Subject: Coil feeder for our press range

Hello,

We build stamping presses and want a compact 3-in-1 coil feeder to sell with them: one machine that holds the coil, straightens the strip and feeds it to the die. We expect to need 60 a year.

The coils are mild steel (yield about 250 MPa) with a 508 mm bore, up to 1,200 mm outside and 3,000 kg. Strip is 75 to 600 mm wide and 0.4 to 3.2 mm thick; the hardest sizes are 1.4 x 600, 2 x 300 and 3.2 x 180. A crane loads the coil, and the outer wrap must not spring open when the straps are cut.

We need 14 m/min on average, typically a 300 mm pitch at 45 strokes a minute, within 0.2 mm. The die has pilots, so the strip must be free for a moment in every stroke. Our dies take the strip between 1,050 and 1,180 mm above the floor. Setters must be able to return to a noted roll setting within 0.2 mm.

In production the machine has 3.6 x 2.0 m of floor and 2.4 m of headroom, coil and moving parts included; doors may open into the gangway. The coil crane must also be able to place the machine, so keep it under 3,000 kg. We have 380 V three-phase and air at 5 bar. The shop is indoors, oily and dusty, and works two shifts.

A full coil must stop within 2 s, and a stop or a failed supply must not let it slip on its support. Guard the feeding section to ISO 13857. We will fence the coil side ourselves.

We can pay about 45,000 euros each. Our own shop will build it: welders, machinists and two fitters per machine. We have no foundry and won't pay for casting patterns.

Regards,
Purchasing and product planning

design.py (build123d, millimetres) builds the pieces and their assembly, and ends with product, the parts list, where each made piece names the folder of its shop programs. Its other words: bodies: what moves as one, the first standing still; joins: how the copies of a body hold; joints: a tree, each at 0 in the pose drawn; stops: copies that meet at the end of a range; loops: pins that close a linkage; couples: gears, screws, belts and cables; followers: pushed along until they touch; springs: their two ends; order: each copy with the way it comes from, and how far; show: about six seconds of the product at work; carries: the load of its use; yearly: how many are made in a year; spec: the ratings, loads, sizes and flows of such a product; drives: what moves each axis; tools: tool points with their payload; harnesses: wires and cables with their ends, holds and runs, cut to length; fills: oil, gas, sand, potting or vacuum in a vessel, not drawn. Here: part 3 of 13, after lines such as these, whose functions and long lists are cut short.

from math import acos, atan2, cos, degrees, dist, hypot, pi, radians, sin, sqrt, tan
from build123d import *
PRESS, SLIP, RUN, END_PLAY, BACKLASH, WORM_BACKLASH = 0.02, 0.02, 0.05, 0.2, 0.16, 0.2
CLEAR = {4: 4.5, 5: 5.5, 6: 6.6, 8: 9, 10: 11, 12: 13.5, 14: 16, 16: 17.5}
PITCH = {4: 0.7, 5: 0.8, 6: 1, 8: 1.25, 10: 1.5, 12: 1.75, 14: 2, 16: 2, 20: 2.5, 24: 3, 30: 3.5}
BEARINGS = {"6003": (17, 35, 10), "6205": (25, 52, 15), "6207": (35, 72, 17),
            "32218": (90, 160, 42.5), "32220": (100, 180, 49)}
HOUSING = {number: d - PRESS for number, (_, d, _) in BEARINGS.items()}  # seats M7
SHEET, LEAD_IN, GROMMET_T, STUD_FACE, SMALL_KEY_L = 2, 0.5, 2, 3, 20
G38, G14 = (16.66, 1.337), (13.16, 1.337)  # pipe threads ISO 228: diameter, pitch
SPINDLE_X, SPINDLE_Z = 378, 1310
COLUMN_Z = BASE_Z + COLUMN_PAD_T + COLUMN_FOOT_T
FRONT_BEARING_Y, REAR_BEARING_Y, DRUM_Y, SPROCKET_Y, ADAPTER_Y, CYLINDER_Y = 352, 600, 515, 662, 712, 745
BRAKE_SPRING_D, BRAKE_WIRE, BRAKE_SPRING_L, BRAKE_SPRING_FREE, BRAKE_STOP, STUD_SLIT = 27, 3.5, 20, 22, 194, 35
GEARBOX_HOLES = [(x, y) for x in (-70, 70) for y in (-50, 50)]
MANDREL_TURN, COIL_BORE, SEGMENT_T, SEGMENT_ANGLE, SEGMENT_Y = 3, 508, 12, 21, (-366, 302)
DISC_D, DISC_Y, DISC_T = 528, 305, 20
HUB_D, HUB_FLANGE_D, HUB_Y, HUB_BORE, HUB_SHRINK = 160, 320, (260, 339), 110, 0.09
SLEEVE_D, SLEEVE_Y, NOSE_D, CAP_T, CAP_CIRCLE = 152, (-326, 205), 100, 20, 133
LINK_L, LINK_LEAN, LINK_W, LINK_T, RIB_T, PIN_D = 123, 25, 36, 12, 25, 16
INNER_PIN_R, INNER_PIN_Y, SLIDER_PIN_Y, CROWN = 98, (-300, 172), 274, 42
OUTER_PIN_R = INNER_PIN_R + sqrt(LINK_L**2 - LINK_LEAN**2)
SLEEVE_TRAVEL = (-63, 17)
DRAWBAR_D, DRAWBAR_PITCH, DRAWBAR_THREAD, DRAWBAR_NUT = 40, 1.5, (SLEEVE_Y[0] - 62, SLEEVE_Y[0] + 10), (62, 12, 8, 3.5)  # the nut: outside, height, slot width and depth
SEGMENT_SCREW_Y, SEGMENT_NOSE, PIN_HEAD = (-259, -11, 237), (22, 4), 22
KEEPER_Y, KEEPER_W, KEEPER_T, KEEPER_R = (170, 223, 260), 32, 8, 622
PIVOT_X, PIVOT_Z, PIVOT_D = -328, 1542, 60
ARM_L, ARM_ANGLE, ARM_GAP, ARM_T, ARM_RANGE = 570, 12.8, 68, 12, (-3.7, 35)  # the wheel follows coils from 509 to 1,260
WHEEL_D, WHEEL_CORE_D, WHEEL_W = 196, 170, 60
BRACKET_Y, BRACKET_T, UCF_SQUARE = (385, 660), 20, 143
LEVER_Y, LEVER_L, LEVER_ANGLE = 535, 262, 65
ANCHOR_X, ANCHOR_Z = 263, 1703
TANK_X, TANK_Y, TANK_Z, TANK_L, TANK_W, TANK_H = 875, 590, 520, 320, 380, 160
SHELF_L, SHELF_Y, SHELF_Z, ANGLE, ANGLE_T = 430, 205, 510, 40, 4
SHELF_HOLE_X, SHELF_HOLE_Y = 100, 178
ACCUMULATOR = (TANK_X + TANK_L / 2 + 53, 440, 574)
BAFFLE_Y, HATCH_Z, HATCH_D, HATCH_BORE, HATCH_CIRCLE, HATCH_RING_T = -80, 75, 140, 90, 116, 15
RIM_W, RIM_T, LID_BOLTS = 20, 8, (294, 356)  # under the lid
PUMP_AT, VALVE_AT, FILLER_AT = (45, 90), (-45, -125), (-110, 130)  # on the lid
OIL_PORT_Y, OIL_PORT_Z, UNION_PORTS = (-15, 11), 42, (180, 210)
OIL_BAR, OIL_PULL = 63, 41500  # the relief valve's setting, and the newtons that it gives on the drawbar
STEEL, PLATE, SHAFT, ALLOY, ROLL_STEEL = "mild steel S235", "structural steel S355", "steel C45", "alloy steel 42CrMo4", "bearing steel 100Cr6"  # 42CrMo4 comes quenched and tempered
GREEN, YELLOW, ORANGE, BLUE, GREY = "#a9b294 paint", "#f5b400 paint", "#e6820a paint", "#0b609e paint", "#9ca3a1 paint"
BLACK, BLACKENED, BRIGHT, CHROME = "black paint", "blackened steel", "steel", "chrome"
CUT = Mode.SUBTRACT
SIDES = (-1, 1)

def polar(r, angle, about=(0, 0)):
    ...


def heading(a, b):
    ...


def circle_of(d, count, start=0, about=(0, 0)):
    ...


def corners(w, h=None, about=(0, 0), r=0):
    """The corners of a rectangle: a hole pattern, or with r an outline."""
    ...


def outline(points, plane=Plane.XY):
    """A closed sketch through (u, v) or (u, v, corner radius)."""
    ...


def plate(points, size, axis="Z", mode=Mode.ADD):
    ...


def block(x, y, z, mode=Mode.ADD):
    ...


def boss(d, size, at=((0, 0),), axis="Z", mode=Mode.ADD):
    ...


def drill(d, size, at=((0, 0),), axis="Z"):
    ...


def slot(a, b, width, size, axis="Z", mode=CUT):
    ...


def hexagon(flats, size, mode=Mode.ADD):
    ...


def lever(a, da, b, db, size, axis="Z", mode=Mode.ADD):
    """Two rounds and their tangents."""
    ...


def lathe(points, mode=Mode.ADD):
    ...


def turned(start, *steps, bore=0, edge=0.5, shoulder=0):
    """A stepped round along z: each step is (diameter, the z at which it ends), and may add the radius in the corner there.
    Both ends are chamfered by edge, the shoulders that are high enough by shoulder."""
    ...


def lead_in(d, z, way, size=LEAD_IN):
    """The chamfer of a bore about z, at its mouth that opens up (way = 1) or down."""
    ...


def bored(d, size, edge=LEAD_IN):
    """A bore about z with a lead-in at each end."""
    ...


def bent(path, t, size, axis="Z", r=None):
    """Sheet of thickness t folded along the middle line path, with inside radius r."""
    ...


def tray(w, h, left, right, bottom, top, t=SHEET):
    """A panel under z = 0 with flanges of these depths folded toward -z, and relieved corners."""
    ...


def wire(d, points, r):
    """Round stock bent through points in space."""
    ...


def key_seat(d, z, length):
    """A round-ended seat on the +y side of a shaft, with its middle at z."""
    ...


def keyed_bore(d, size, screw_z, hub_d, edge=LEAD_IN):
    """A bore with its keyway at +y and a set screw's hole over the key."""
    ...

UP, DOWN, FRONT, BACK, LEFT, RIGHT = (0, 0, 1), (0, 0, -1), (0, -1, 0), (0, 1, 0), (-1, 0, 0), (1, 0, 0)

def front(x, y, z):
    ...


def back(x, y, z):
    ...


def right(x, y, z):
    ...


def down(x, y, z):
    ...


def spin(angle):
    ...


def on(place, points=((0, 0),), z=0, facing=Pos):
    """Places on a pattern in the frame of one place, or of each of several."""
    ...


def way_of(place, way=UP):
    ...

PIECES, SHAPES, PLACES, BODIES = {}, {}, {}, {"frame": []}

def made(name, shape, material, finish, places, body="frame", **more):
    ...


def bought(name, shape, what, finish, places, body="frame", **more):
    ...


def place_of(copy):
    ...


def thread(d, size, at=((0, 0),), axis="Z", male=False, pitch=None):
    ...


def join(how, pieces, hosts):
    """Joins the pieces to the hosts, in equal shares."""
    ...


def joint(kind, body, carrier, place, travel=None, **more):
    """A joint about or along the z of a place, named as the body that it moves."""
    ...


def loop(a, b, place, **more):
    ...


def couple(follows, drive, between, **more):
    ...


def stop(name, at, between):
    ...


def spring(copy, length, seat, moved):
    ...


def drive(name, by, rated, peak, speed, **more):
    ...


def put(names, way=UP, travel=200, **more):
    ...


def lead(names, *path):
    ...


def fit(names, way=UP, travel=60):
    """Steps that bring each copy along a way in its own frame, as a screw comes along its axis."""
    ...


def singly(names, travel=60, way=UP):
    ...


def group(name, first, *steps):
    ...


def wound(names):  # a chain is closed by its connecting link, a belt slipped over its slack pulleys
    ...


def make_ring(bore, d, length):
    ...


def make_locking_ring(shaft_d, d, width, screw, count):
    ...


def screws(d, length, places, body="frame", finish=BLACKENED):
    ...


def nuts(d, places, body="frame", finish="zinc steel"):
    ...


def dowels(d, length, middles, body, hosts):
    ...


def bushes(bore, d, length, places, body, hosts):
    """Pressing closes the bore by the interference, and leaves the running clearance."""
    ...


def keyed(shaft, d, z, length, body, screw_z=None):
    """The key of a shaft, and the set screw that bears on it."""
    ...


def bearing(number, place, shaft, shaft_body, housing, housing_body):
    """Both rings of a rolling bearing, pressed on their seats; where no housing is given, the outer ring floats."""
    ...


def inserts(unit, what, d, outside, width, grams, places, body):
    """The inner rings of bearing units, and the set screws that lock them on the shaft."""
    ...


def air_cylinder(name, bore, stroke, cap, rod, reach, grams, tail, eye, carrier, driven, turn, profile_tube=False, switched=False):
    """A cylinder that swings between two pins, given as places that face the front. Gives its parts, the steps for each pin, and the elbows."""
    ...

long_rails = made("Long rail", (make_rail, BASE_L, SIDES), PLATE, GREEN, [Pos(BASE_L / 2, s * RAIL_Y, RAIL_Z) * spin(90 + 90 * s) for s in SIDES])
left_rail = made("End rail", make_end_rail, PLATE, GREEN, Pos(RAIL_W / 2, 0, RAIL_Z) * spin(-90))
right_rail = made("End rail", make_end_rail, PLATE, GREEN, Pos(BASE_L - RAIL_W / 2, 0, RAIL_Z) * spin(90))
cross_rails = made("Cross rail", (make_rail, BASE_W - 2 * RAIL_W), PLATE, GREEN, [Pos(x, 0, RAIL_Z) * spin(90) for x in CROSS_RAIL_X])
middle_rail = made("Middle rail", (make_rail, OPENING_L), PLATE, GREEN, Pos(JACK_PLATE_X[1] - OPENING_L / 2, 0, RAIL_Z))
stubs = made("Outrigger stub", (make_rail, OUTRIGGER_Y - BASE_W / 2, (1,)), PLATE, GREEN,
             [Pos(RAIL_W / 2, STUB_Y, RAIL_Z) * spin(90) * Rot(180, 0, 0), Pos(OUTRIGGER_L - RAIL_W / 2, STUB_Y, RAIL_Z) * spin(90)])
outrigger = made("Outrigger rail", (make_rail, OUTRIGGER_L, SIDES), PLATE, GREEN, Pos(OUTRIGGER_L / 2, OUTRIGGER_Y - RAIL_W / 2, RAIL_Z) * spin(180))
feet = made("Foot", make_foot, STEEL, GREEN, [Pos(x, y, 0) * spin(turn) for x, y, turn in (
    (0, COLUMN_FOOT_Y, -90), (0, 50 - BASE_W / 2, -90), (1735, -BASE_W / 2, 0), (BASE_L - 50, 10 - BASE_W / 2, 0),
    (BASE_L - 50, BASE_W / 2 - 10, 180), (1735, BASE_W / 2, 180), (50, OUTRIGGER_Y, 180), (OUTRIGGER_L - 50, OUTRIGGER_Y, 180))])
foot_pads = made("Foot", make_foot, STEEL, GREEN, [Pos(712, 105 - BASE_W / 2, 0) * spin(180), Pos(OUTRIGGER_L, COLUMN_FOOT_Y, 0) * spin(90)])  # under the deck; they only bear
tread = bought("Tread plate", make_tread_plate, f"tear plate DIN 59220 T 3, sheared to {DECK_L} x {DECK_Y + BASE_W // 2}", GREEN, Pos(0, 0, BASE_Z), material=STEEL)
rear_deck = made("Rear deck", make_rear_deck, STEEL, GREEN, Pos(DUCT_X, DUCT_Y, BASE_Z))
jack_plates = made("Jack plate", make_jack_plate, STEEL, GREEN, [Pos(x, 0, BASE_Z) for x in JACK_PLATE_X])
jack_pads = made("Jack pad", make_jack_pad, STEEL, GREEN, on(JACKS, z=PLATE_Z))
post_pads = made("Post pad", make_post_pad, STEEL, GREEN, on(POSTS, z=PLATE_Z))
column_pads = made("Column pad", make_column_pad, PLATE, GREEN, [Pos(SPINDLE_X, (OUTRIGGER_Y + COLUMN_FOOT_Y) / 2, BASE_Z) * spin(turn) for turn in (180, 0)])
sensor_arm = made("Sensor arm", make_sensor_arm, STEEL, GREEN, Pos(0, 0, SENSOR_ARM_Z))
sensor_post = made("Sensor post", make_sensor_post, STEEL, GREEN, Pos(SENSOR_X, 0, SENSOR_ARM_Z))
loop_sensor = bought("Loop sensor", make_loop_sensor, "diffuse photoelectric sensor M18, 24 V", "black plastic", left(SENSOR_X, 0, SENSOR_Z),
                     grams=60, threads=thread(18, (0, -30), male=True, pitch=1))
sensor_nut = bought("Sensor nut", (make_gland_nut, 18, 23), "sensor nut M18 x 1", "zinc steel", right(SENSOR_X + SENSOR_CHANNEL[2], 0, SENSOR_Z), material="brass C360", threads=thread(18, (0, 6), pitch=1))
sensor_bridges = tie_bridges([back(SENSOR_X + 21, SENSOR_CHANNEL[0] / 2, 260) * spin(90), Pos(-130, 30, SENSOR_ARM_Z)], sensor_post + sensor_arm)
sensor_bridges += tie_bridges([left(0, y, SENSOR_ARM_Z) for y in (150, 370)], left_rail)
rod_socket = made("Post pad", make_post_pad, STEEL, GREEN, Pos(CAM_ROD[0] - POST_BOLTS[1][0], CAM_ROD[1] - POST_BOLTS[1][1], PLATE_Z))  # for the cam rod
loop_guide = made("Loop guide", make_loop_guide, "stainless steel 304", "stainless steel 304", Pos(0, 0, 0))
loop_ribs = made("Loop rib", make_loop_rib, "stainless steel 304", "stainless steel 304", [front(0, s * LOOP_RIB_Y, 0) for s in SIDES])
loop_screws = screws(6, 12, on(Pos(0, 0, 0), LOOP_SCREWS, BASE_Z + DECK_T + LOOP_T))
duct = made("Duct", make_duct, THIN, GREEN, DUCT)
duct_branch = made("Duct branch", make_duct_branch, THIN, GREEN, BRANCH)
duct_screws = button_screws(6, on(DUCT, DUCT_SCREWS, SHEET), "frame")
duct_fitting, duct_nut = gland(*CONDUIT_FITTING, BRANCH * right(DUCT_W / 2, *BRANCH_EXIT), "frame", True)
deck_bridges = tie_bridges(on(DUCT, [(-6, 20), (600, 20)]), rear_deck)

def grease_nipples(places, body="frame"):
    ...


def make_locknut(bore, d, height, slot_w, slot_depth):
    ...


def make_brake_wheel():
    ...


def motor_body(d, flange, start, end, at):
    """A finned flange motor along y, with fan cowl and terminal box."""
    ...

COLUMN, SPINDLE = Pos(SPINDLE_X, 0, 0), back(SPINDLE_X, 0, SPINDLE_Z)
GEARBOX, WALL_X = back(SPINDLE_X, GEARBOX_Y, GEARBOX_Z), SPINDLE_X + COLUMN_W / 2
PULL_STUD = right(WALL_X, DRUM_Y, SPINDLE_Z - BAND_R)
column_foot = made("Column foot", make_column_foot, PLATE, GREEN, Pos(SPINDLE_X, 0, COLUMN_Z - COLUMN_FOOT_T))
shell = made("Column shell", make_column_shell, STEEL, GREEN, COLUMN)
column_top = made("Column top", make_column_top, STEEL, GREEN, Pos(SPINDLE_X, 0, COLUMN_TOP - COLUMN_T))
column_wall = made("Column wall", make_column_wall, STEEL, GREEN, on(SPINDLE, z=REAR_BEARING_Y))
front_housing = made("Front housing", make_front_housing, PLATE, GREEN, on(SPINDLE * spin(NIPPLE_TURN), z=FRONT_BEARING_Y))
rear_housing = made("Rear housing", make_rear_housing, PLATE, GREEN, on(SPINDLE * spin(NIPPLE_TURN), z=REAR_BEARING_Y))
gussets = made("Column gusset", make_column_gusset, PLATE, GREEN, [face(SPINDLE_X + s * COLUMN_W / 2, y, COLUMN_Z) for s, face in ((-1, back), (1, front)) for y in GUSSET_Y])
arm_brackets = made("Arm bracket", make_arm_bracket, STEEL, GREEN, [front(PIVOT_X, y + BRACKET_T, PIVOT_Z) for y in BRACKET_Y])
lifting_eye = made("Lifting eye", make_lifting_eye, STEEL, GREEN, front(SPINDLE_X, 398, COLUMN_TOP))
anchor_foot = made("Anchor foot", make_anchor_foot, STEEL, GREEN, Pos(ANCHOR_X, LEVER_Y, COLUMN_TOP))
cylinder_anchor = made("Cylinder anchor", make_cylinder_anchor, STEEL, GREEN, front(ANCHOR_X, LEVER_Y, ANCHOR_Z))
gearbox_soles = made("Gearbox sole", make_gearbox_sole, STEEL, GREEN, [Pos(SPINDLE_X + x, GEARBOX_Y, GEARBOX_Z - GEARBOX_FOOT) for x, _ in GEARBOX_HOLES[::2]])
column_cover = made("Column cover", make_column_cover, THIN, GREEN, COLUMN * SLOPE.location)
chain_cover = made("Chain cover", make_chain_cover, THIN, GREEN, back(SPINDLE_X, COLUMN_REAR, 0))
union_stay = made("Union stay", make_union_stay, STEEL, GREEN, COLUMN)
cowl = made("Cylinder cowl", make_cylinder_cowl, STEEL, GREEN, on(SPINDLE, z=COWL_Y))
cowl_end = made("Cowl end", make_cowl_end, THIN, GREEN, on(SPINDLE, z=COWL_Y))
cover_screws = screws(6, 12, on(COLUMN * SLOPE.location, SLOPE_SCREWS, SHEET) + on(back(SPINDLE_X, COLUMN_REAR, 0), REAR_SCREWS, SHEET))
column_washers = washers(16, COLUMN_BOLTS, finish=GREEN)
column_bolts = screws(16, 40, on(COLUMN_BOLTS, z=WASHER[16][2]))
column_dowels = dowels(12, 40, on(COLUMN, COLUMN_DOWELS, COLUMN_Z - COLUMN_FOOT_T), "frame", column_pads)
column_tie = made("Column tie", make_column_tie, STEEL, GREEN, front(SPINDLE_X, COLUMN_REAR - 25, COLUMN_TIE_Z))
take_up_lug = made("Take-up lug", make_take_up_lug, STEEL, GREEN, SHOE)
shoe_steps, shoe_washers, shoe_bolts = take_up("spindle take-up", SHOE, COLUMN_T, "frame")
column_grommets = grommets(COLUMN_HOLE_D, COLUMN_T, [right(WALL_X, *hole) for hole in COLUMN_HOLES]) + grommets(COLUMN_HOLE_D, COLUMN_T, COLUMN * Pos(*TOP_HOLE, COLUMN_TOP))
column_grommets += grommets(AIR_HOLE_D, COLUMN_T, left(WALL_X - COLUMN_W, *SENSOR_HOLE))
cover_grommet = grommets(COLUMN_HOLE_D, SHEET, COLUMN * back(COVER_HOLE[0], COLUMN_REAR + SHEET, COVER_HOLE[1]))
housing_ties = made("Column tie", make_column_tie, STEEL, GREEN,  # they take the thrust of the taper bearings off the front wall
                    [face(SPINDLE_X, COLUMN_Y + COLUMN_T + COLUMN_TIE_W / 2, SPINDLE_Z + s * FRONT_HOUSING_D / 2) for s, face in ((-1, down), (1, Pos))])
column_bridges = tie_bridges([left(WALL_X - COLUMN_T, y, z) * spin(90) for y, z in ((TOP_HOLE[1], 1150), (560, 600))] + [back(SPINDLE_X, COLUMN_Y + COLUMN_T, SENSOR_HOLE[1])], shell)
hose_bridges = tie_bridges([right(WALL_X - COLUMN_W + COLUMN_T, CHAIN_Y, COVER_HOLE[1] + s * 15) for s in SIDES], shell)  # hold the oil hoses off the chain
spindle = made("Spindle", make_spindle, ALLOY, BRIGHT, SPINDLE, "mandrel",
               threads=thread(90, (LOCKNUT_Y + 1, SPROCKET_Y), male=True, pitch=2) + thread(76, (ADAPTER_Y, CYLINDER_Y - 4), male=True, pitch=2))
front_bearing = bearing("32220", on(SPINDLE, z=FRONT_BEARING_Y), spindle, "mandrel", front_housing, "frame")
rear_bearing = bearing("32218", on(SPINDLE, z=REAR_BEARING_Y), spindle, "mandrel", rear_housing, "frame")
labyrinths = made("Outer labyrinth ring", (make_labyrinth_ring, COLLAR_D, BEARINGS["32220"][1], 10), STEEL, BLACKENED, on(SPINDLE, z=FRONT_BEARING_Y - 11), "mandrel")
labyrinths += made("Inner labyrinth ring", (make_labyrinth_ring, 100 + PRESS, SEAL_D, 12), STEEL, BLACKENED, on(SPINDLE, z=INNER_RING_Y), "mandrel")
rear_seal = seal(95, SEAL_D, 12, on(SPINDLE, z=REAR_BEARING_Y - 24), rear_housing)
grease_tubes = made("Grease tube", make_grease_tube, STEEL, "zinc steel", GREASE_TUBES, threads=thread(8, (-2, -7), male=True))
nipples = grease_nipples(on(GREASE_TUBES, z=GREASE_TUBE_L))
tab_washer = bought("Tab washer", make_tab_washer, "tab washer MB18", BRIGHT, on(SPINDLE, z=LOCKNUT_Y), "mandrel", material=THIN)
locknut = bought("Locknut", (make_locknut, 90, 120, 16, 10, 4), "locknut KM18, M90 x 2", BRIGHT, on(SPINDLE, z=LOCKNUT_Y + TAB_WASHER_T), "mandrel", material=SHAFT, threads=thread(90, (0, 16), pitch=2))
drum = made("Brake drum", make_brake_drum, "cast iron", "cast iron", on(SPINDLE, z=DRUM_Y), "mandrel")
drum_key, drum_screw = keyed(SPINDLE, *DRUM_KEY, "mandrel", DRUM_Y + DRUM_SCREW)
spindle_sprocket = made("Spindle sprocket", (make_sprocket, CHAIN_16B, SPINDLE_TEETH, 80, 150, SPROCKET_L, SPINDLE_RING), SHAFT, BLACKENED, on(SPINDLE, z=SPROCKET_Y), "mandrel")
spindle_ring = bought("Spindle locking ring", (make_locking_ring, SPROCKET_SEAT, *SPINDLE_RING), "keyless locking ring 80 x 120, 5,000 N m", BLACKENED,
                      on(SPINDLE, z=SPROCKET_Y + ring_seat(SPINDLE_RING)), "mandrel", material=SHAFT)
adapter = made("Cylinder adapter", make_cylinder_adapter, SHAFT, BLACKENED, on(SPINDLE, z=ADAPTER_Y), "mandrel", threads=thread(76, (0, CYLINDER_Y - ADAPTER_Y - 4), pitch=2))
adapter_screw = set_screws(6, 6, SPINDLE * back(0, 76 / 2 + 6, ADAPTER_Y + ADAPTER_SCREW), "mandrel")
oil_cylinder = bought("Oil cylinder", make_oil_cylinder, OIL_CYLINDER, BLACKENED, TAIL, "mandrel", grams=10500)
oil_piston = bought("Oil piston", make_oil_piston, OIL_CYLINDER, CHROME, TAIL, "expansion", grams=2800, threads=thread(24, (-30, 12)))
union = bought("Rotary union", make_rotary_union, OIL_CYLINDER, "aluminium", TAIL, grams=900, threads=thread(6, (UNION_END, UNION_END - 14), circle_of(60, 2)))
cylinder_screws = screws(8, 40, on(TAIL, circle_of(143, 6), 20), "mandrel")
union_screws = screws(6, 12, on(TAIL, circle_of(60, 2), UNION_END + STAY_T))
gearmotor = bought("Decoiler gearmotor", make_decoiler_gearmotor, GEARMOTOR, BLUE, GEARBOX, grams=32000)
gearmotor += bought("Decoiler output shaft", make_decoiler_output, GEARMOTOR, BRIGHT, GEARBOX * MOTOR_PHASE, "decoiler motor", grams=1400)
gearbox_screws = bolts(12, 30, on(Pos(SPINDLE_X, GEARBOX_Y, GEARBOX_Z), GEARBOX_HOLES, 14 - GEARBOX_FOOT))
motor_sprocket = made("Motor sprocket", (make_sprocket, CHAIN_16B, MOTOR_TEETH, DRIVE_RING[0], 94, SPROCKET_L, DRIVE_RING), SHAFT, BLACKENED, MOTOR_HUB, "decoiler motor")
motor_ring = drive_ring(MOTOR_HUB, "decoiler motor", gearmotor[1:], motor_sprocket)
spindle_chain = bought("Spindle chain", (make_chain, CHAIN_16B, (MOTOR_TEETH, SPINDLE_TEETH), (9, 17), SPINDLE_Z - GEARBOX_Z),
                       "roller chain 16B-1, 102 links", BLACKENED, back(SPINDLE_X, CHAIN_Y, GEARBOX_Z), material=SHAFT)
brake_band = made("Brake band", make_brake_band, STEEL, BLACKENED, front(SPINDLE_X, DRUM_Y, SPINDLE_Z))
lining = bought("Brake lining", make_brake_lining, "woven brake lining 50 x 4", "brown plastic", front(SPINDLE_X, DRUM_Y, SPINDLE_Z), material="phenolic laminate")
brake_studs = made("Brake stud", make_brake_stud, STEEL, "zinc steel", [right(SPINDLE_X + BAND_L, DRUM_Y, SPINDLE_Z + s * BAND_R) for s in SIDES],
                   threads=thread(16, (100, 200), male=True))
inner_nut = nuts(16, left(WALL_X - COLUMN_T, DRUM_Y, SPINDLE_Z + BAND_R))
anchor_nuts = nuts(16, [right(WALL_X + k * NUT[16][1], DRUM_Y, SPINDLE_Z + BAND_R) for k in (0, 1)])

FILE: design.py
brake_spring = made("Brake spring", (make_ring, BRAKE_SPRING_D - 2 * BRAKE_WIRE, BRAKE_SPRING_D, BRAKE_SPRING_L), "spring steel", "zinc steel", PULL_STUD)
brake_wheel = bought("Brake wheel", make_brake_wheel, "three-spoke handwheel 140, tapped M16", CHROME, on(PULL_STUD, z=BRAKE_SPRING_L), "brake",
                     grams=650, threads=thread(16, (0, 28)))
brake_stop = dowels(4, 20, place_of(brake_studs[0]) * front(0, 0, BRAKE_STOP), "frame", brake_studs[:1])
join("weld", brake_studs, brake_band)
join("glue", lining, brake_band)

joint("hinge", "mandrel", "frame", SPINDLE * Pos(0, 0, FRONT_BEARING_Y))
joint("hinge", "decoiler motor", "frame", GEARBOX)
joint("screw", "brake", "frame", PULL_STUD, (-720, 180), pitch=PITCH[16])  # the band is pulled with 60 to 350 N
spring(brake_spring[0], BRAKE_SPRING_L, "frame", "brake")
stop("brake", 180, brake_wheel + brake_stop)
couple("decoiler motor", "mandrel", motor_sprocket + spindle_sprocket, belt=spindle_chain[0])
drive("mandrel", gearmotor, 770, 1400, 79, brake=True)  # without current the brake gives 850 N m here: a full coil of 640 kg m2 stops in 1 s from top speed

COLUMN_WELDMENT = [
    put(gearbox_soles), put(shell), fit(column_bridges + hose_bridges), put(gussets, UP, 1500), put(take_up_lug + column_tie, BACK), put(column_wall, UP, 600), put(front_housing, FRONT), put(housing_ties, BACK, 100), put(rear_housing, BACK, 400), put(column_top),
    put(arm_brackets, LEFT), put(lifting_eye + anchor_foot), put(cylinder_anchor)]


# ---- Mandrel
# It opens from 452 to 525 over the crowns. To lift 3,000 kg from fully shut takes 39 kN with friction; 63 bar give 41.5 kN.
# In a bore of 508 the links lean 22 degrees and press each segment with 26 kN; in one of 520, 13 degrees and 47 kN.
# A narrow coil then bends the welded rib and segment by 130 and 240 MPa.
SEGMENT_R, SEGMENT_SINK = COIL_BORE / 2, 8.2
RIB_TOP = CROWN - SEGMENT_R + sqrt((SEGMENT_R - SEGMENT_T) ** 2 - (RIB_T / 2) ** 2)  # from the outer pins
LINK_X = RIB_T / 2 + 0.3
PIN_X = LINK_X + LINK_T + END_PLAY
OUTER_PIN_Y = [y + LINK_LEAN for y in INNER_PIN_Y] + [SLIDER_PIN_Y]
BUSH_Y, BUSH_L, SLEEVE_NIPPLE = (-290, 105), 100, spin(45) * front(0, -SLEEVE_D / 2, -40)
SLIDER_THROAT, SLIDER_SCREWS = 21, [(0, -8), (0, 8)]
HOOK_R = OUTER_PIN_R + CROWN - SEGMENT_R + (SEGMENT_R - SEGMENT_T) * cos(radians(SEGMENT_ANGLE)) - KEEPER_T / 2
KEEPER_LEG, KEEPER_BAR_R, KEEPER_BEND = [(109, HOOK_R), (14, KEEPER_R)], 269, 10
KEEPER_PATH = [(s * u, v) for s in (1, -1) for u, v in [(68, HOOK_R), *KEEPER_LEG][::s]]


def make_mandrel_disc():
    with BuildPart() as p:
        turned(0, (DISC_D, DISC_T), bore=HUB_D, edge=1.5)
        with PolarLocations(202, 4):
            Box(72, RIB_T, 3 * DISC_T, mode=CUT)
            with GridLocations(70, RIB_T - 2, 2, 2):
                Cylinder(4, 3 * DISC_T, mode=CUT)
    return p.part


def make_disc_hub():
    """Shrunk on the spindle against its shoulder; its flange backs the disc where the sliders push"""
    with BuildPart() as p:
        turned(HUB_Y[0], (HUB_D - RUN, DISC_Y + DISC_T), (HUB_FLANGE_D, HUB_Y[1]), edge=1.5)
        bored(HUB_BORE, HUB_Y, 2)
    return p.part


def make_sleeve():
    with BuildPart() as p:
        turned(SLEEVE_Y[0], (SLEEVE_D, SLEEVE_Y[1]), bore=NOSE_D + 10, edge=1)
        drill(115, (SLEEVE_Y[0], BUSH_Y[0] + BUSH_L))
        drill(115, (BUSH_Y[1], SLEEVE_Y[1]))
        for y, way in zip(SLEEVE_Y, SIDES):
            lead_in(115, y, way)
        drill(8, (SLEEVE_Y[0], SLEEVE_Y[0] + 22), circle_of(CAP_CIRCLE, 6, 90))
        with Locations(SLEEVE_NIPPLE):
            Hole(4, SLEEVE_D / 4)
    return p.part


def make_sleeve_rib():
    with BuildPart() as p:
        block((SLEEVE_Y[0] + 4, SLEEVE_Y[1] - 8), (SLEEVE_D / 2, INNER_PIN_R + 21), RIB_T)
        drill(PIN_D, RIB_T, [(y, INNER_PIN_R) for y in INNER_PIN_Y])
    return p.part


def make_end_cap():
    with BuildPart() as p:
        turned(0, (SLEEVE_D + 2, CAP_T), bore=DRAWBAR_D, edge=1.5)
        drill(CLEAR[8], (0, CAP_T), circle_of(CAP_CIRCLE, 6, 90))
        drill(15, (CAP_T - 9, CAP_T), circle_of(CAP_CIRCLE, 6, 90))
    return p.part


def make_drawbar():
    with BuildPart() as p:
        turned(DRAWBAR_THREAD[0], (DRAWBAR_D, DRAWBAR_THREAD[1]), (36, CYLINDER_Y - 30), (19.6, CYLINDER_Y - 24), (24, CYLINDER_Y + 6), edge=2)
    return p.part


def make_segment():
    """Rolled plate about the origin, with a lead-in at the nose."""
    with BuildPart() as p:
        section = [(SEGMENT_Y[0], SEGMENT_R - SEGMENT_T), (SEGMENT_Y[1], SEGMENT_R - SEGMENT_T), (SEGMENT_Y[1], SEGMENT_R),
                   (SEGMENT_Y[0] + SEGMENT_NOSE[0], SEGMENT_R), (SEGMENT_Y[0], SEGMENT_R - SEGMENT_NOSE[1])]
        revolve(Rot(0, -SEGMENT_ANGLE, 0) * outline(section, Plane.YZ), Axis.Y, 2 * SEGMENT_ANGLE)
        drill(CLEAR[8], (0, SEGMENT_R), [(0, y) for y in SEGMENT_SCREW_Y])
        drill(15, (SEGMENT_R - SEGMENT_SINK, SEGMENT_R), [(0, y) for y in SEGMENT_SCREW_Y])
    return p.part


def make_segment_rib():
    with BuildPart() as p:
        block((-318, SLIDER_PIN_Y + 20), (-27, RIB_TOP), RIB_T)
        drill(PIN_D, RIB_T, [(y, 0) for y in OUTER_PIN_Y])
        drill(8, (RIB_TOP - 18, RIB_TOP), [(y, 0) for y in SEGMENT_SCREW_Y], "Y")
    return p.part


def make_link():
    with BuildPart() as p:
        slot((0, 0), (LINK_L, 0), LINK_W, LINK_T, mode=Mode.ADD)
        drill(PIN_D, LINK_T, [(0, 0), (LINK_L, 0)])
    return p.part


def make_link_pin():
    with BuildPart() as p:
        turned(-PIN_X - 8, (PIN_D - RUN, PIN_X), (9.4, PIN_X + 3), (12, PIN_X + 15), edge=1.2)
        hexagon(PIN_HEAD, (-PIN_X - 8, -PIN_X))
    return p.part


def make_slider():
    face = DISC_Y - SLIDER_PIN_Y
    with BuildPart() as p:
        plate([(-16, -16, 15), (face - END_PLAY, -16), (face - END_PLAY, 16), (-16, 16, 15)], 2 * PIN_X)
        block((-20, SLIDER_THROAT), 40, 2 * LINK_X, CUT)
        block((face - 1, face + DISC_T + END_PLAY), 32, RIB_T - END_PLAY)
        drill(PIN_D, 2 * PIN_X)
        drill(6, (face + 2, face + DISC_T + 1), [(v, u) for u, v in SLIDER_SCREWS], "X")
    return p.part


def make_slider_plate():
    with BuildPart() as p:
        plate(corners(50, 32, r=3), (0, 8))
        drill(CLEAR[6], (0, 8), SLIDER_SCREWS)
    return p.part


def make_keeper():
    with BuildPart() as p:
        bent(KEEPER_PATH, KEEPER_T, KEEPER_W, r=KEEPER_BEND)
    return p.part


def make_keeper_bar():
    (u0, v0), (u1, v1) = KEEPER_LEG
    inside = lambda v: u0 + (u1 - u0) * (v - v0) / (v1 - v0) - KEEPER_T / 2 * dist(*KEEPER_LEG) / (v1 - v0)
    with BuildPart() as p:
        plate([(s * inside(KEEPER_BAR_R + v), v) for s, v in ((-1, 0), (1, 0), (1, 12), (-1, 12))], KEEPER_W)
        drill(10, (0, 12), axis="Y")
    return p.part


def make_tommy_screw():
    with BuildPart() as p:
        turned(0, (10, 36), (14, 62))
        boss(6, 48, [(0, 44)], "X")
    return p.part


SPOKES = [Pos(SPINDLE_X, 0, SPINDLE_Z) * Rot(0, 90 * k - MANDREL_TURN, 0) for k in range(4)]  # z points out through a segment
MANDREL, CAP = SPOKES[0] * back(0, 0, 0), SPOKES[0] * front(0, SLEEVE_Y[0], 0)
SEGMENT_TRAVEL = [INNER_PIN_R + sqrt(LINK_L**2 - (LINK_LEAN - y) ** 2) - OUTER_PIN_R for y in SLEEVE_TRAVEL]

disc = made("Mandrel disc", make_mandrel_disc, PLATE, YELLOW, on(MANDREL, z=DISC_Y), "mandrel")
disc_hub = made("Disc hub", make_disc_hub, PLATE, YELLOW, MANDREL, "mandrel")

sleeve = made("Sleeve", make_sleeve, PLATE, YELLOW, MANDREL, "expansion")
sleeve_ribs = made("Sleeve rib", make_sleeve_rib, PLATE, YELLOW, on(SPOKES, facing=right), "expansion")
sleeve_bushes = bushes(NOSE_D, 115, BUSH_L, [MANDREL * Pos(0, 0, y) for y in BUSH_Y], "expansion", sleeve)
sleeve_nipple = grease_nipples(MANDREL * SLEEVE_NIPPLE, "expansion")
end_cap = made("End cap", make_end_cap, SHAFT, YELLOW, CAP, "expansion", threads=thread(DRAWBAR_D, (0, CAP_T), pitch=DRAWBAR_PITCH))
cap_screws = screws(8, 25, on(CAP, circle_of(CAP_CIRCLE, 6, 90), CAP_T - 9), "expansion", YELLOW)
drawbar = made("Drawbar", make_drawbar, ALLOY, YELLOW, MANDREL, "expansion",
               threads=thread(DRAWBAR_D, DRAWBAR_THREAD, male=True, pitch=DRAWBAR_PITCH) + thread(24, (CYLINDER_Y - 24, CYLINDER_Y + 6), male=True))
drawbar_nut = bought("Drawbar nut", (make_locknut, DRAWBAR_D, *DRAWBAR_NUT), "slotted round nut DIN 1804, M40 x 1.5", YELLOW, on(CAP, z=CAP_T), "expansion",
                     material=SHAFT, threads=thread(DRAWBAR_D, (0, DRAWBAR_NUT[1]), pitch=DRAWBAR_PITCH))
join("weld", disc, disc_hub)
join("press", disc_hub, spindle)
join("weld", sleeve_ribs, sleeve)
joint("slide", "expansion", "mandrel", MANDREL, SLEEVE_TRAVEL)
for end in SLEEVE_TRAVEL:
    stop("expansion", end, oil_piston + oil_cylinder)
drive("expansion", oil_cylinder + oil_piston, OIL_PULL, 49500, 10)


def link_pins(places, body):
    pins = made("Link pin", make_link_pin, ALLOY, YELLOW, places, body, threads=thread(12, (PIN_X + 3, PIN_X + 15), male=True))
    return fit(pins, DOWN, 80) + fit(nuts(12, on(places, z=PIN_X), body, YELLOW), UP, 30)


# A coil that hangs on the shut mandrel tips two segments by their edges with 1.4 kNm; so each is welded along its rib, to which three screws draw it.
SEGMENT_ORDER, segments = [], []
for k, spoke in enumerate(SPOKES):
    body, out = f"segment {k + 1}", way_of(spoke)
    behind = spoke * back(0, DISC_Y + DISC_T + END_PLAY, OUTER_PIN_R)
    segments += made("Segment", make_segment, PLATE, BRIGHT, on(spoke, z=OUTER_PIN_R + CROWN - SEGMENT_R), body, inside=YELLOW)
    rib = made("Segment rib", make_segment_rib, PLATE, YELLOW, spoke * right(0, 0, OUTER_PIN_R), body)
    rib_screws = screws(8, 16, on(spoke, [(0, y) for y in SEGMENT_SCREW_Y], OUTER_PIN_R + CROWN - SEGMENT_SINK), body)
    join("weld", [segments[k]], rib)
    made("Slider", make_slider, SHAFT, YELLOW, spoke * right(0, SLIDER_PIN_Y, OUTER_PIN_R), body)
    made("Slider plate", make_slider_plate, SHAFT, BLACKENED, behind, body)
    joint("slide", body, "mandrel", spoke * Pos(0, DISC_Y, OUTER_PIN_R), SEGMENT_TRAVEL)
    for y, station in zip(INNER_PIN_Y, ("front", "rear")):
        links, lean = f"{station} links {k + 1}", spin(degrees(acos(LINK_LEAN / LINK_L)))
        SEGMENT_ORDER += put(made("Link", make_link, SHAFT, YELLOW, [spoke * right(s * (LINK_X + LINK_T / 2), y, INNER_PIN_R) * lean for s in SIDES], links), out)
        joint("hinge", links, "expansion", spoke * right(0, y, INNER_PIN_R))
        loop(links, body, spoke * right(0, y + LINK_LEAN, OUTER_PIN_R))
    SEGMENT_ORDER += link_pins([spoke * right(0, y, INNER_PIN_R) for y in INNER_PIN_Y], "expansion")
    SEGMENT_ORDER += group(body, rib, fit([segments[k]]), fit(rib_screws)) + put([f"@{body}"], out, 80)
    SEGMENT_ORDER += link_pins([spoke * right(0, y, OUTER_PIN_R) for y in OUTER_PIN_Y], body)
sliders, slider_plates = ([f"{name}-{k + 1}" for k in range(4)] for name in ("Slider", "Slider plate"))
slider_screws = screws(6, 20, on(PLACES["Slider plate"], SLIDER_SCREWS, 8), [f"segment {k // 2 + 1}" for k in range(8)])

keepers = made("Keeper", make_keeper, STEEL, BLACK, [SPOKES[2] * front(0, y, 0) for y in KEEPER_Y], "segment 3")
keeper_bars = made("Keeper bar", make_keeper_bar, STEEL, BLACK, [SPOKES[2] * front(0, y, KEEPER_BAR_R) for y in KEEPER_Y], "segment 3")
tommy_screws = bought("Tommy screw", make_tommy_screw, "tommy screw DIN 6304 M10", "zinc steel", [SPOKES[2] * Pos(0, y, OUTER_PIN_R + CROWN) for y in KEEPER_Y], "segment 3",
                      material=SHAFT, threads=thread(10, (0, 36), male=True))
join("weld", keeper_bars, keepers)

SPINDLE_ORDER = [
    *fit(grease_tubes, UP, 220), *fit(nipples), *put(front_bearing[1:], FRONT),
    *group("brake band", brake_band, put(brake_studs, RIGHT), put(lining, FRONT), put(inner_nut, RIGHT), put(drum, BACK)),
    *lead(["@brake band"], (-75, 0, 0), (0, 0, -500), (0, 600, 0)), *put(anchor_nuts[:1], RIGHT), *put(anchor_nuts[1:], RIGHT), *put(brake_spring, RIGHT), *put(brake_wheel, RIGHT), *fit(brake_stop, DOWN, 25),
    *group("disc", disc_hub, put(disc, FRONT)), *group("spindle", spindle, put(["@disc"], FRONT, 700), put(sliders, FRONT, 700), fit(slider_plates), fit(slider_screws), put(labyrinths[:1], BACK, 450),
           put(front_bearing[:1], BACK, 450), put(labyrinths[1:], BACK, 450), put(drum_key)),
    *put(["@spindle"], FRONT, 600), *lead(drum_screw, (0, 0, 30), (150, 0, 0), (0, 0, -500), (0, 600, 0)),
    *put(rear_seal, BACK, 300), *put(rear_bearing, BACK, 300), *put(tab_washer, BACK, 300), *put(locknut, BACK, 300),
    *put(spindle_sprocket, BACK, 300), *put(spindle_ring, BACK, 300), *put(adapter, BACK), *fit(adapter_screw, UP, 90),
    *group("gearmotor", gearmotor, put(motor_sprocket, BACK), fit(motor_ring)), *put(["@gearmotor"], BACK, 500), *[step for bolt, (x, _) in zip(gearbox_screws, GEARBOX_HOLES) for step in lead([bolt], (0, 0, 31), (2 * x, 0, 0), (0, 600, 0))],
    *wound(spindle_chain), *shoe_steps, *lead(["@spindle take-up"], (0, 0, -100), (0, 300, 0)), *fit(shoe_washers, UP, 200), *fit(shoe_bolts, UP, 200),
    *group("oil cylinder", oil_cylinder + oil_piston + union, put(drawbar, FRONT)), *put(["@oil cylinder"], BACK, 1300), *singly(cylinder_screws),
    *group("sleeve", sleeve, fit(sleeve_ribs, BACK), put(sleeve_bushes[:1], FRONT), put(sleeve_bushes[1:], BACK), fit(sleeve_nipple)), *put(["@sleeve"], FRONT, 700),
    *fit(end_cap, UP, 100), *fit(cap_screws), *fit(drawbar_nut), *SEGMENT_ORDER]
COLUMN_CLOSING = [*group("chain cover", chain_cover, fit(cover_grommet)), *put(["@chain cover"], BACK),
                  *group("column cover", column_cover, fit(cowl), fit(cowl_end), put(union_stay, BACK, 300)), *put(["@column cover"], BACK, 400), *fit(cover_screws + union_screws)]
for k in (2, 1, 0):
    SPINDLE_ORDER += group(f"keeper {k + 1}", [keepers[k]], put([keeper_bars[k]], FRONT), fit([tommy_screws[k]])) + put([f"@keeper {k + 1}"], FRONT, 800)


# ---- Hold-down arm
ARM_Y, WHEEL_SLEEVE_L = ARM_GAP / 2 + ARM_T, WHEEL_W - 2 * BEARINGS["6205"][2]
LEVER_KEY, ARM_SHAFT_D = (PIVOT_D, LEVER_Y, 63), PIVOT_D - 2 * SLIP
AXLE_THREAD = (-ARM_Y - 26, -ARM_Y)


def make_arm_plate():
    with BuildPart() as p:
        with BuildSketch():
            with BuildLine():
                heel = ThreePointArc(*[polar(67, turn) for turn in (122, 210, 298)])
                nose = ThreePointArc(*[polar(52, turn, (ARM_L, 0)) for turn in (-104, 0, 68)])
                ThreePointArc(heel @ 1, (290, -2), nose @ 0)
                ThreePointArc(nose @ 1, (270, 128), heel @ 0)
            make_face()
        extrude(amount=ARM_T / 2, both=True)
        drill(115, ARM_T)
        drill(25, ARM_T, [(ARM_L, 0)])
    return p.part


def make_arm_hub():
    with BuildPart() as p:
        turned(-ARM_Y - 5, (115, ARM_Y + 5), edge=2)
        bored(PIVOT_D, (-ARM_Y - 5, ARM_Y - 19))
        drill(90, (ARM_Y - 19, ARM_Y + 5))  # locking hub 60
        lead_in(90, ARM_Y + 5, 1)
    return p.part


def make_arm_shaft():
    with BuildPart() as p:
        turned(-92, (ARM_SHAFT_D, BRACKET_Y[1] + 95), edge=2)
        key_seat(*LEVER_KEY)
    return p.part


def make_lever(length, hub_d):
    with BuildPart() as p:
        lever((0, 0), round(1.44 * hub_d), (0, length), 40, 20)
        drill(hub_d, 20)
        drill(PIN_D, 20, [(0, length)])
    return p.part


def make_lever_hub(d, hub_d, length):
    with BuildPart() as p:
        turned(-length / 2, (hub_d, length / 2), edge=1)
        keyed_bore(d, length, 18, hub_d)
    return p.part


def make_square_unit():
    with BuildPart() as p:
        plate(corners(175, r=16), (0, 18))
        lathe([(0, 18), (66, 18), (60, 48, 4), (0, 48)])
        drill(78.1, (0, 48))
        drill(19, (0, 18), corners(UCF_SQUARE))
    return p.part


def make_wheel_core():
    _, d, width = BEARINGS["6205"]
    with BuildPart() as p:
        turned(-WHEEL_W / 2, (WHEEL_CORE_D, WHEEL_W / 2), bore=d - 6)
        for s in SIDES:
            drill(HOUSING["6205"], (s * WHEEL_W / 2, s * (WHEEL_W / 2 - width)))  # housing seat 6205
            lead_in(d, s * WHEEL_W / 2, s)
    return p.part


def make_tyre():
    with BuildPart() as p:
        turned(-WHEEL_W / 2, (WHEEL_D, WHEEL_W / 2), bore=WHEEL_CORE_D, edge=1.5)
    return p.part


def make_wheel_axle():
    with BuildPart() as p:
        turned(AXLE_THREAD[0], (24, AXLE_THREAD[1]), (19.6, AXLE_THREAD[1] + 5), (25, ARM_Y), (48, ARM_Y + 7), edge=2)
    return p.part


def make_wheel_spacer(length):
    with BuildPart() as p:
        turned(0, (32, length), bore=25.5, edge=0.3)
    return p.part


ARM = front(PIVOT_X, 0, PIVOT_Z) * spin(ARM_ANGLE)
WHEEL, ARM_SHAFT = ARM * Pos(ARM_L, 0, 0), back(PIVOT_X, 0, PIVOT_Z) * spin(90 - LEVER_ANGLE)
WHEEL_SIDES = [WHEEL, WHEEL * down(0, 0, 0)]
UNITS = [front(PIVOT_X, BRACKET_Y[0], PIVOT_Z), back(PIVOT_X, BRACKET_Y[1] + BRACKET_T, PIVOT_Z)]

arm_units = bought("UCF212 housing", make_square_unit, "flange bearing unit UCF212", "#26352c paint", UNITS, grams=3300)
arm_inserts, insert_screws = inserts("UCF212", "flange bearing unit", PIVOT_D, 78, 65, 950, on(UNITS, z=3.7), "hold-down")
unit_screws = screws(16, 40, on(UNITS, corners(UCF_SQUARE), 18))
arm_shaft = made("Arm shaft", make_arm_shaft, SHAFT, BRIGHT, ARM_SHAFT, "hold-down")
arm_lever = made("Arm lever", (make_lever, LEVER_L, 95), STEEL, YELLOW, on(ARM_SHAFT, z=LEVER_Y), "hold-down")
arm_lever_hub = made("Arm lever hub", (make_lever_hub, PIVOT_D, 95, 70), STEEL, YELLOW, on(ARM_SHAFT, z=LEVER_Y), "hold-down")
lever_key, lever_screw = keyed(ARM_SHAFT, *LEVER_KEY, "hold-down", LEVER_Y + 18)
arm_hub = made("Arm hub", make_arm_hub, STEEL, YELLOW, ARM, "hold-down")
arm_plates = made("Arm plate", make_arm_plate, STEEL, YELLOW, [ARM * Pos(0, 0, s * (ARM_Y - ARM_T / 2)) for s in SIDES], "hold-down")
locking_ring = bought("Locking ring", (make_locking_ring, ARM_SHAFT_D, 90, 24, 8, 14), "keyless locking ring 60 x 90", BLACKENED, on(ARM, z=ARM_Y - 19), "hold-down", material=SHAFT)
wheel_axle = made("Wheel axle", make_wheel_axle, SHAFT, YELLOW, WHEEL, "hold-down", threads=thread(24, AXLE_THREAD, male=True))
wheel_spacers = made("Wheel spacer", (make_wheel_spacer, (ARM_GAP - WHEEL_W) / 2), STEEL, BLACKENED, on(WHEEL_SIDES, z=WHEEL_W / 2), "hold-down")
wheel_sleeve = made("Wheel sleeve", (make_wheel_spacer, WHEEL_SLEEVE_L), STEEL, BLACKENED, on(WHEEL, z=-WHEEL_SLEEVE_L / 2), "hold-down")
wheel_core = made("Wheel core", make_wheel_core, STEEL, YELLOW, WHEEL, "wheel")
tyre = made("Tyre", make_tyre, "rubber PU", "#a8a010 rubber", WHEEL, "wheel")
wheel_bearings = [bearing("6205", on(side, z=WHEEL_W / 2 - BEARINGS["6205"][2]), wheel_axle, "hold-down", wheel_core, "wheel") for side in WHEEL_SIDES]
axle_nut = nuts(24, on(WHEEL_SIDES[1], z=ARM_Y), "hold-down", YELLOW)
join("weld", arm_plates, arm_hub)
join("weld", arm_lever, arm_lever_hub)
join("overmould", tyre, wheel_core)
join("press", locking_ring, arm_shaft)  # its screws draw two cones together
join("press", locking_ring, arm_hub)
joint("hinge", "hold-down", "frame", UNITS[0], ARM_RANGE)
joint("hinge", "wheel", "hold-down", WHEEL)
EYE_X, EYE_Z = polar(LEVER_L, LEVER_ANGLE, (PIVOT_X, PIVOT_Z))
arm_cylinder, arm_pins, arm_elbows = air_cylinder("hold-down", 80, 175, 100, 25, 470, 5200, front(ANCHOR_X, LEVER_Y, ANCHOR_Z), front(EYE_X, LEVER_Y, EYE_Z), "frame", "hold-down", 10, True)
drive("hold-down", arm_cylinder[:2], 560, 620, 15)

ARM_ORDER = [
    *put([arm_units[1], arm_inserts[1]], BACK), *fit(unit_screws[4:]),
    *group("arm lever", arm_lever_hub, put(arm_lever, FRONT)), *group("arm shaft", arm_shaft, fit(lever_key, BACK)),
    *put(arm_cylinder), *fit(arm_elbows), *arm_pins[0], *put(["@arm lever"], LEFT, 300), *put(["@arm shaft"], FRONT, 900), *fit(lever_screw), *arm_pins[1],
    *put([arm_units[0], arm_inserts[0]], FRONT, 600), *fit(unit_screws[:4] + insert_screws),
    *group("wheel", wheel_core, put(tyre, FRONT), put(wheel_bearings[0], FRONT), put(wheel_sleeve, BACK), put(wheel_bearings[1], BACK), fit(wheel_spacers)),
    *group("arm", arm_hub, put(arm_plates[:1], BACK), put(arm_plates[1:], FRONT), put(["@wheel"], RIGHT, 300), put(wheel_axle, FRONT), fit(axle_nut)),
    *put(["@arm"], FRONT, 600), *fit(locking_ring, UP, 100)]


# ---- Power unit
# The pump runs while the mandrel is jogged, and otherwise only to charge the accumulator from 50 to 60 bar. In work the valve stays on "expand";
# at a stop, or if a hose bursts, the pilot checks in the rotating cylinder keep the grip.
BRACE = [(27, COLUMN_Z), (SHELF_L - 50, SHELF_Z - ANGLE_T)]
LID_Z, SHELF_X = TANK_Z + TANK_H + SHEET, WALL_X + SHELF_L / 2
TANK_SCREWS = [(SHELF_X - TANK_X + i * SHELF_HOLE_X, j * SHELF_HOLE_Y) for i in SIDES for j in SIDES]
PUMP_HOLES, VALVE_HOLES = corners(125, 100, PUMP_AT), circle_of(80, 2, 90, VALVE_AT)
PIPE = [(TANK_X - 5, TANK_Y - 212, LID_Z + 8), (TANK_X - 5, TANK_Y - 212, ACCUMULATOR[2]), (ACCUMULATOR[0] - 36, TANK_Y - 212, ACCUMULATOR[2])]
SUCTION_AT, PRESSURE_Z, DRAIN_AT, SWITCH_PORT = (PUMP_AT[0], PUMP_AT[1] - 122), 62, (150, 16), (35, 8)
GAUGE_SCREWS, STRAP_Y, STRAP_T, HANDLE_ROOM = [(84, 52), (84, 128)], -25, 1, 3.2
GAUGE_BOLTS = circle_of(dist(*GAUGE_SCREWS), 2, 90)
PIPE_D, PIPE_BEND, RETURN_L, HANDLE_D, HANDLE_BEND, BRACE_TUBE = (10, 7), 25, 160, 6, 9, (30, 3, 5)
OIL_PATH = [(0, 0, PIPE[0][2] + 12 - PIPE[1][2]), (0, 0, 0), (PIPE[2][0] - PIPE[1][0], 0, 0)]
PRESSURE_PATH = [(PUMP_AT[0] - 23, SUCTION_AT[1], 0), (VALVE_AT[0] - 20, SUCTION_AT[1], 0), (VALVE_AT[0] - 20, VALVE_AT[1] + 16, 0)]
HANDLE_PATH = [(-20, 0, 0), (-42, 0, 0), (-42, -50, 0), (0, -58, 0), (42, -50, 0), (42, 0, 0), (20, 0, 0)]


def make_shelf_angle(length, drilled):
    """A mitred side of the shelf; the arms are drilled for the tank."""
    half = length / 2
    with BuildPart() as p:
        plate([(0, 0), (ANGLE, 0), (ANGLE, ANGLE_T), (ANGLE_T, ANGLE_T), (ANGLE_T, ANGLE), (0, ANGLE)], length, "X")
        plate([(-half, 0), (half, 0), (half - ANGLE, ANGLE), (ANGLE - half, ANGLE)], (0, ANGLE), mode=Mode.INTERSECT)
        if drilled:
            drill(CLEAR[6], (0, ANGLE_T), [(s * SHELF_HOLE_X, SHELF_Y - SHELF_HOLE_Y) for s in SIDES])
    return p.part


def make_shelf_brace():
    """Square tube, cut level at both ends."""
    (width, wall, r), length = BRACE_TUBE, dist(*BRACE)
    slant = width / tan(radians(heading(*BRACE)))
    with BuildPart() as p:
        plate(corners(width, r=r), (-width, length + width), "X")
        plate(corners(width - 2 * wall, r=r - wall), (-width, length + width), "X", CUT)
        plate([(-slant, width), (slant, -width), (length + slant, -width), (length - slant, width)], width, mode=Mode.INTERSECT)
    return p.part


def make_tank_body():
    half = (TANK_W - SHEET) / 2
    with BuildPart() as p:
        bent([(-half, TANK_H), (-half, SHEET / 2), (half, SHEET / 2), (half, TANK_H)], SHEET, TANK_L - 6, "X")
        drill(HATCH_BORE, (0, TANK_W), [(0, HATCH_Z)], "Y")
    return p.part


def make_tank_baffle():  # between return and suction
    half = TANK_L / 2 - 3
    with BuildPart() as p:
        plate([(12 - half, SHEET), (half - 50, SHEET), (half - 50, 40, 10), (half, 40), (half, 110), (-half, 110), (-half, 14)], SHEET)
    return p.part


def make_hatch_piece(t, bore, hole):  # ring, gasket and cover of the cleaning hatch
    with BuildPart() as p:
        boss(HATCH_D, (0, t))
        if bore:
            drill(bore, (0, t))
        drill(hole, (0, t), circle_of(HATCH_CIRCLE, 6))
    return p.part


def make_tank_end(gauge):
    with BuildPart() as p:
        plate([(-TANK_W / 2, 0, 4), (TANK_W / 2, 0, 4), (TANK_W / 2, TANK_H), (-TANK_W / 2, TANK_H)], (-3, 0))
        if gauge:
            drill(14, (-3, 0), [DRAIN_AT, *GAUGE_SCREWS])
    return p.part

def make_tank_lid():
    with BuildPart() as p:
        tray(TANK_L + 9, TANK_W + 9, 15, 15, 15, 15)
        drill(32, (-SHEET, 0), [FILLER_AT, SUCTION_AT, VALVE_AT])
        drill(CLEAR[8], (-SHEET, 0), corners(*LID_BOLTS))
    return p.part


def make_tank_rim(t, hole):  # and the gasket on it
    length, width = TANK_L - 6, TANK_W - 2 * SHEET
    with BuildPart() as p:
        block(length, width, (0, t))
        plate(corners(length - 2 * RIM_W, width - 2 * RIM_W, r=RIM_W), (0, t), mode=CUT)
        drill(hole, (0, t), corners(*LID_BOLTS))
    return p.part


def make_tank_pad():
    with BuildPart() as p:
        plate([(-80, -180), (125, -180), (125, 160), (-140, 160), (-140, 100), (-80, 40)], (0, 10))
        drill(8, (0, 10), PUMP_HOLES + VALVE_HOLES)
        drill(30, (0, 10), [FILLER_AT])  # M30 x 1.5
        drill(32, (0, 10), [SUCTION_AT, VALVE_AT])
    return p.part


def make_tank_foot():
    with BuildPart() as p:
        block(30, TANK_W, (SHELF_Z - TANK_Z, 0))
        drill(6, 20, [(0, y) for _, y in TANK_SCREWS[:2]])
    return p.part


def make_tank_handle():
    with BuildPart() as p:
        wire((HANDLE_D,), HANDLE_PATH, HANDLE_BEND)
    return p.part


def make_handle_strap():
    """A hat section over the ends of the handle; the tank's wall lies under z = 0."""
    side = [(16, STRAP_T / 2), (HANDLE_ROOM + STRAP_T / 2, STRAP_T / 2), (HANDLE_ROOM + STRAP_T / 2, 2 * HANDLE_ROOM + STRAP_T / 2)]
    with BuildPart() as p:
        bent(side + [(-y, z) for y, z in side[::-1]], STRAP_T, 62, "X")
    return p.part


def make_pump_unit():
    with BuildPart() as p:
        block(150, 125, (0, 10))
        block(70, 110, (10, 30))
        motor_body(140, 140, -95, 130, (0, 85))
        block(70, (-150, -95), (50, 120))
        drill(CLEAR[8], (0, 10), corners(125, 100))  # IEC 80 feet
        drill(15, (50, 64), [(0, SUCTION_AT[1] - PUMP_AT[1])])
        drill(10, (-35, -23), [(SUCTION_AT[1] - PUMP_AT[1], PRESSURE_Z)], "X")
    return p.part


def make_valve_block():
    port = (PIPE[0][0] - TANK_X - VALVE_AT[0], PIPE[0][1] - TANK_Y - VALVE_AT[1])
    with BuildPart() as p:
        block(60, 100, (0, 10))
        block(70, 56, (10, 75))
        block(66, 46, (75, 125))
        boss(44, 190, [(0, 102)], "X")  # solenoids
        boss(16, (port[1], -20), [(port[0] - 12, 26)], "Y")
        plate(circle_of(22, 6, 0, (port[1], 26)), (port[0] - 55, port[0] + 14), "X")
        plate(circle_of(22, 6, 0, port), (4, 24))
        boss(16, (-4, 4), [port])
        plate(circle_of(22, 6, 0, port), (-20, -4))  # union nut
        boss(30, (port[1] - 16, port[1] + 6), [(port[0] + 27, 18)], "Y")  # dump valve of the accumulator
        boss(18, (30, 175), [(-18, 26)], "X")
        plate(circle_of(26, 6, 0, (-18, 26)), (140, 165), "X")
        boss(19, (-67, -30), [(y, OIL_PORT_Z) for y in OIL_PORT_Y], "X")  # G1/4 hose nipples
        drill(CLEAR[8], (0, 10), circle_of(80, 2, 90))
        drill(10, (-20, 10), [port, (0, 0)])
        drill(10, (16, 28), [(-20, PRESSURE_Z)], "Y")
        drill(G14[0], (SWITCH_PORT[0] - 12, SWITCH_PORT[0]), [(SWITCH_PORT[1], PRESSURE_Z)], "X")  # G1/4 port
        drill(4, (-20, SWITCH_PORT[0]), [(SWITCH_PORT[1], PRESSURE_Z)], "X")
        for size, at, axis in (((-14, 16), (-20, PRESSURE_Z), "Y"), ((22, PRESSURE_Z), (-20, -10), "Z"), ((-20, port[0] - 8), (-10, 26), "X"),
                               ((port[1] - 4, -10), (port[0] - 12, 26), "Y"), ((port[0] - 12, port[0] + 4), (port[1], 26), "X"), ((10, 26), port, "Z")):
            drill(PIPE_D[1], size, [at], axis)  # the pressure gallery, from the pump's pipe to that of the accumulator
    return p.part


def make_pressure_switch():
    with BuildPart() as p:
        turned(-10, (G14[0], 0), (18, 8), (30, 90), edge=1)
        hexagon(22, (0, 8))
        boss(12, (0, 25), [(0, 78)], "Y")  # socket M12
    return p.part


def make_accumulator():
    reach = PIPE[2][1] - ACCUMULATOR[1]
    with BuildPart() as p:
        lathe([(0, reach - 12), (13, reach - 12), (13, -32), (26, -32), (26, 0), (53, 14, 25), (53, 230, 45), (0, 230)])
        hexagon(32, (-44, -32))
        plate(circle_of(22, 6, 0, (0, reach)), (0, 24), "X")
        boss(16, (24, 32), [(0, reach)], "X")
        plate(circle_of(22, 6, 0, (0, reach)), (32, 48), "X")  # union nut
        drill(10, (36, 48), [(0, reach)], "X")
    return p.part


def make_accumulator_strap():
    with BuildPart() as p:
        slot((0, 0), (120, 0), 106 + 2 * SHEET, 14, mode=Mode.ADD)
        slot((0, 0), (120, 0), 106, 14)
        block((53, 200), 120, 14, CUT)
    return p.part


def make_oil_pipe():
    with BuildPart() as p:
        wire(PIPE_D, OIL_PATH, PIPE_BEND)
    return p.part


def make_pressure_pipe():
    with BuildPart() as p:
        wire(PIPE_D, PRESSURE_PATH, PIPE_BEND)
    return p.part


def make_strainer():
    with BuildPart() as p:
        turned(-158, (30, -90), (15, 0), (40, 4), (15, 64), bore=12)
    return p.part


def make_level_gauge():
    with BuildPart() as p:
        plate(corners(34, 108, r=6), (0, 10))
        plate(corners(14, 40, r=3), (8, 10), mode=CUT)
        boss(12, (-15, 0), GAUGE_BOLTS)
        for at in GAUGE_BOLTS:
            plate(circle_of(19.6, 6, 0, at), (10, 15))
        drill(5, (-15, 5), GAUGE_BOLTS)
    return p.part


def make_filler_cap():
    with BuildPart() as p:
        turned(-12, (30, 0), (46, 30), edge=2)
    return p.part


TANK, LID, TANK_SIDE = Pos(TANK_X, TANK_Y, TANK_Z), Pos(TANK_X, TANK_Y, LID_Z), right(TANK_X + TANK_L / 2, TANK_Y, TANK_Z)
SHELF, HANDLE = down(SHELF_X, TANK_Y, SHELF_Z), TANK * front(0, -TANK_W / 2, 98)
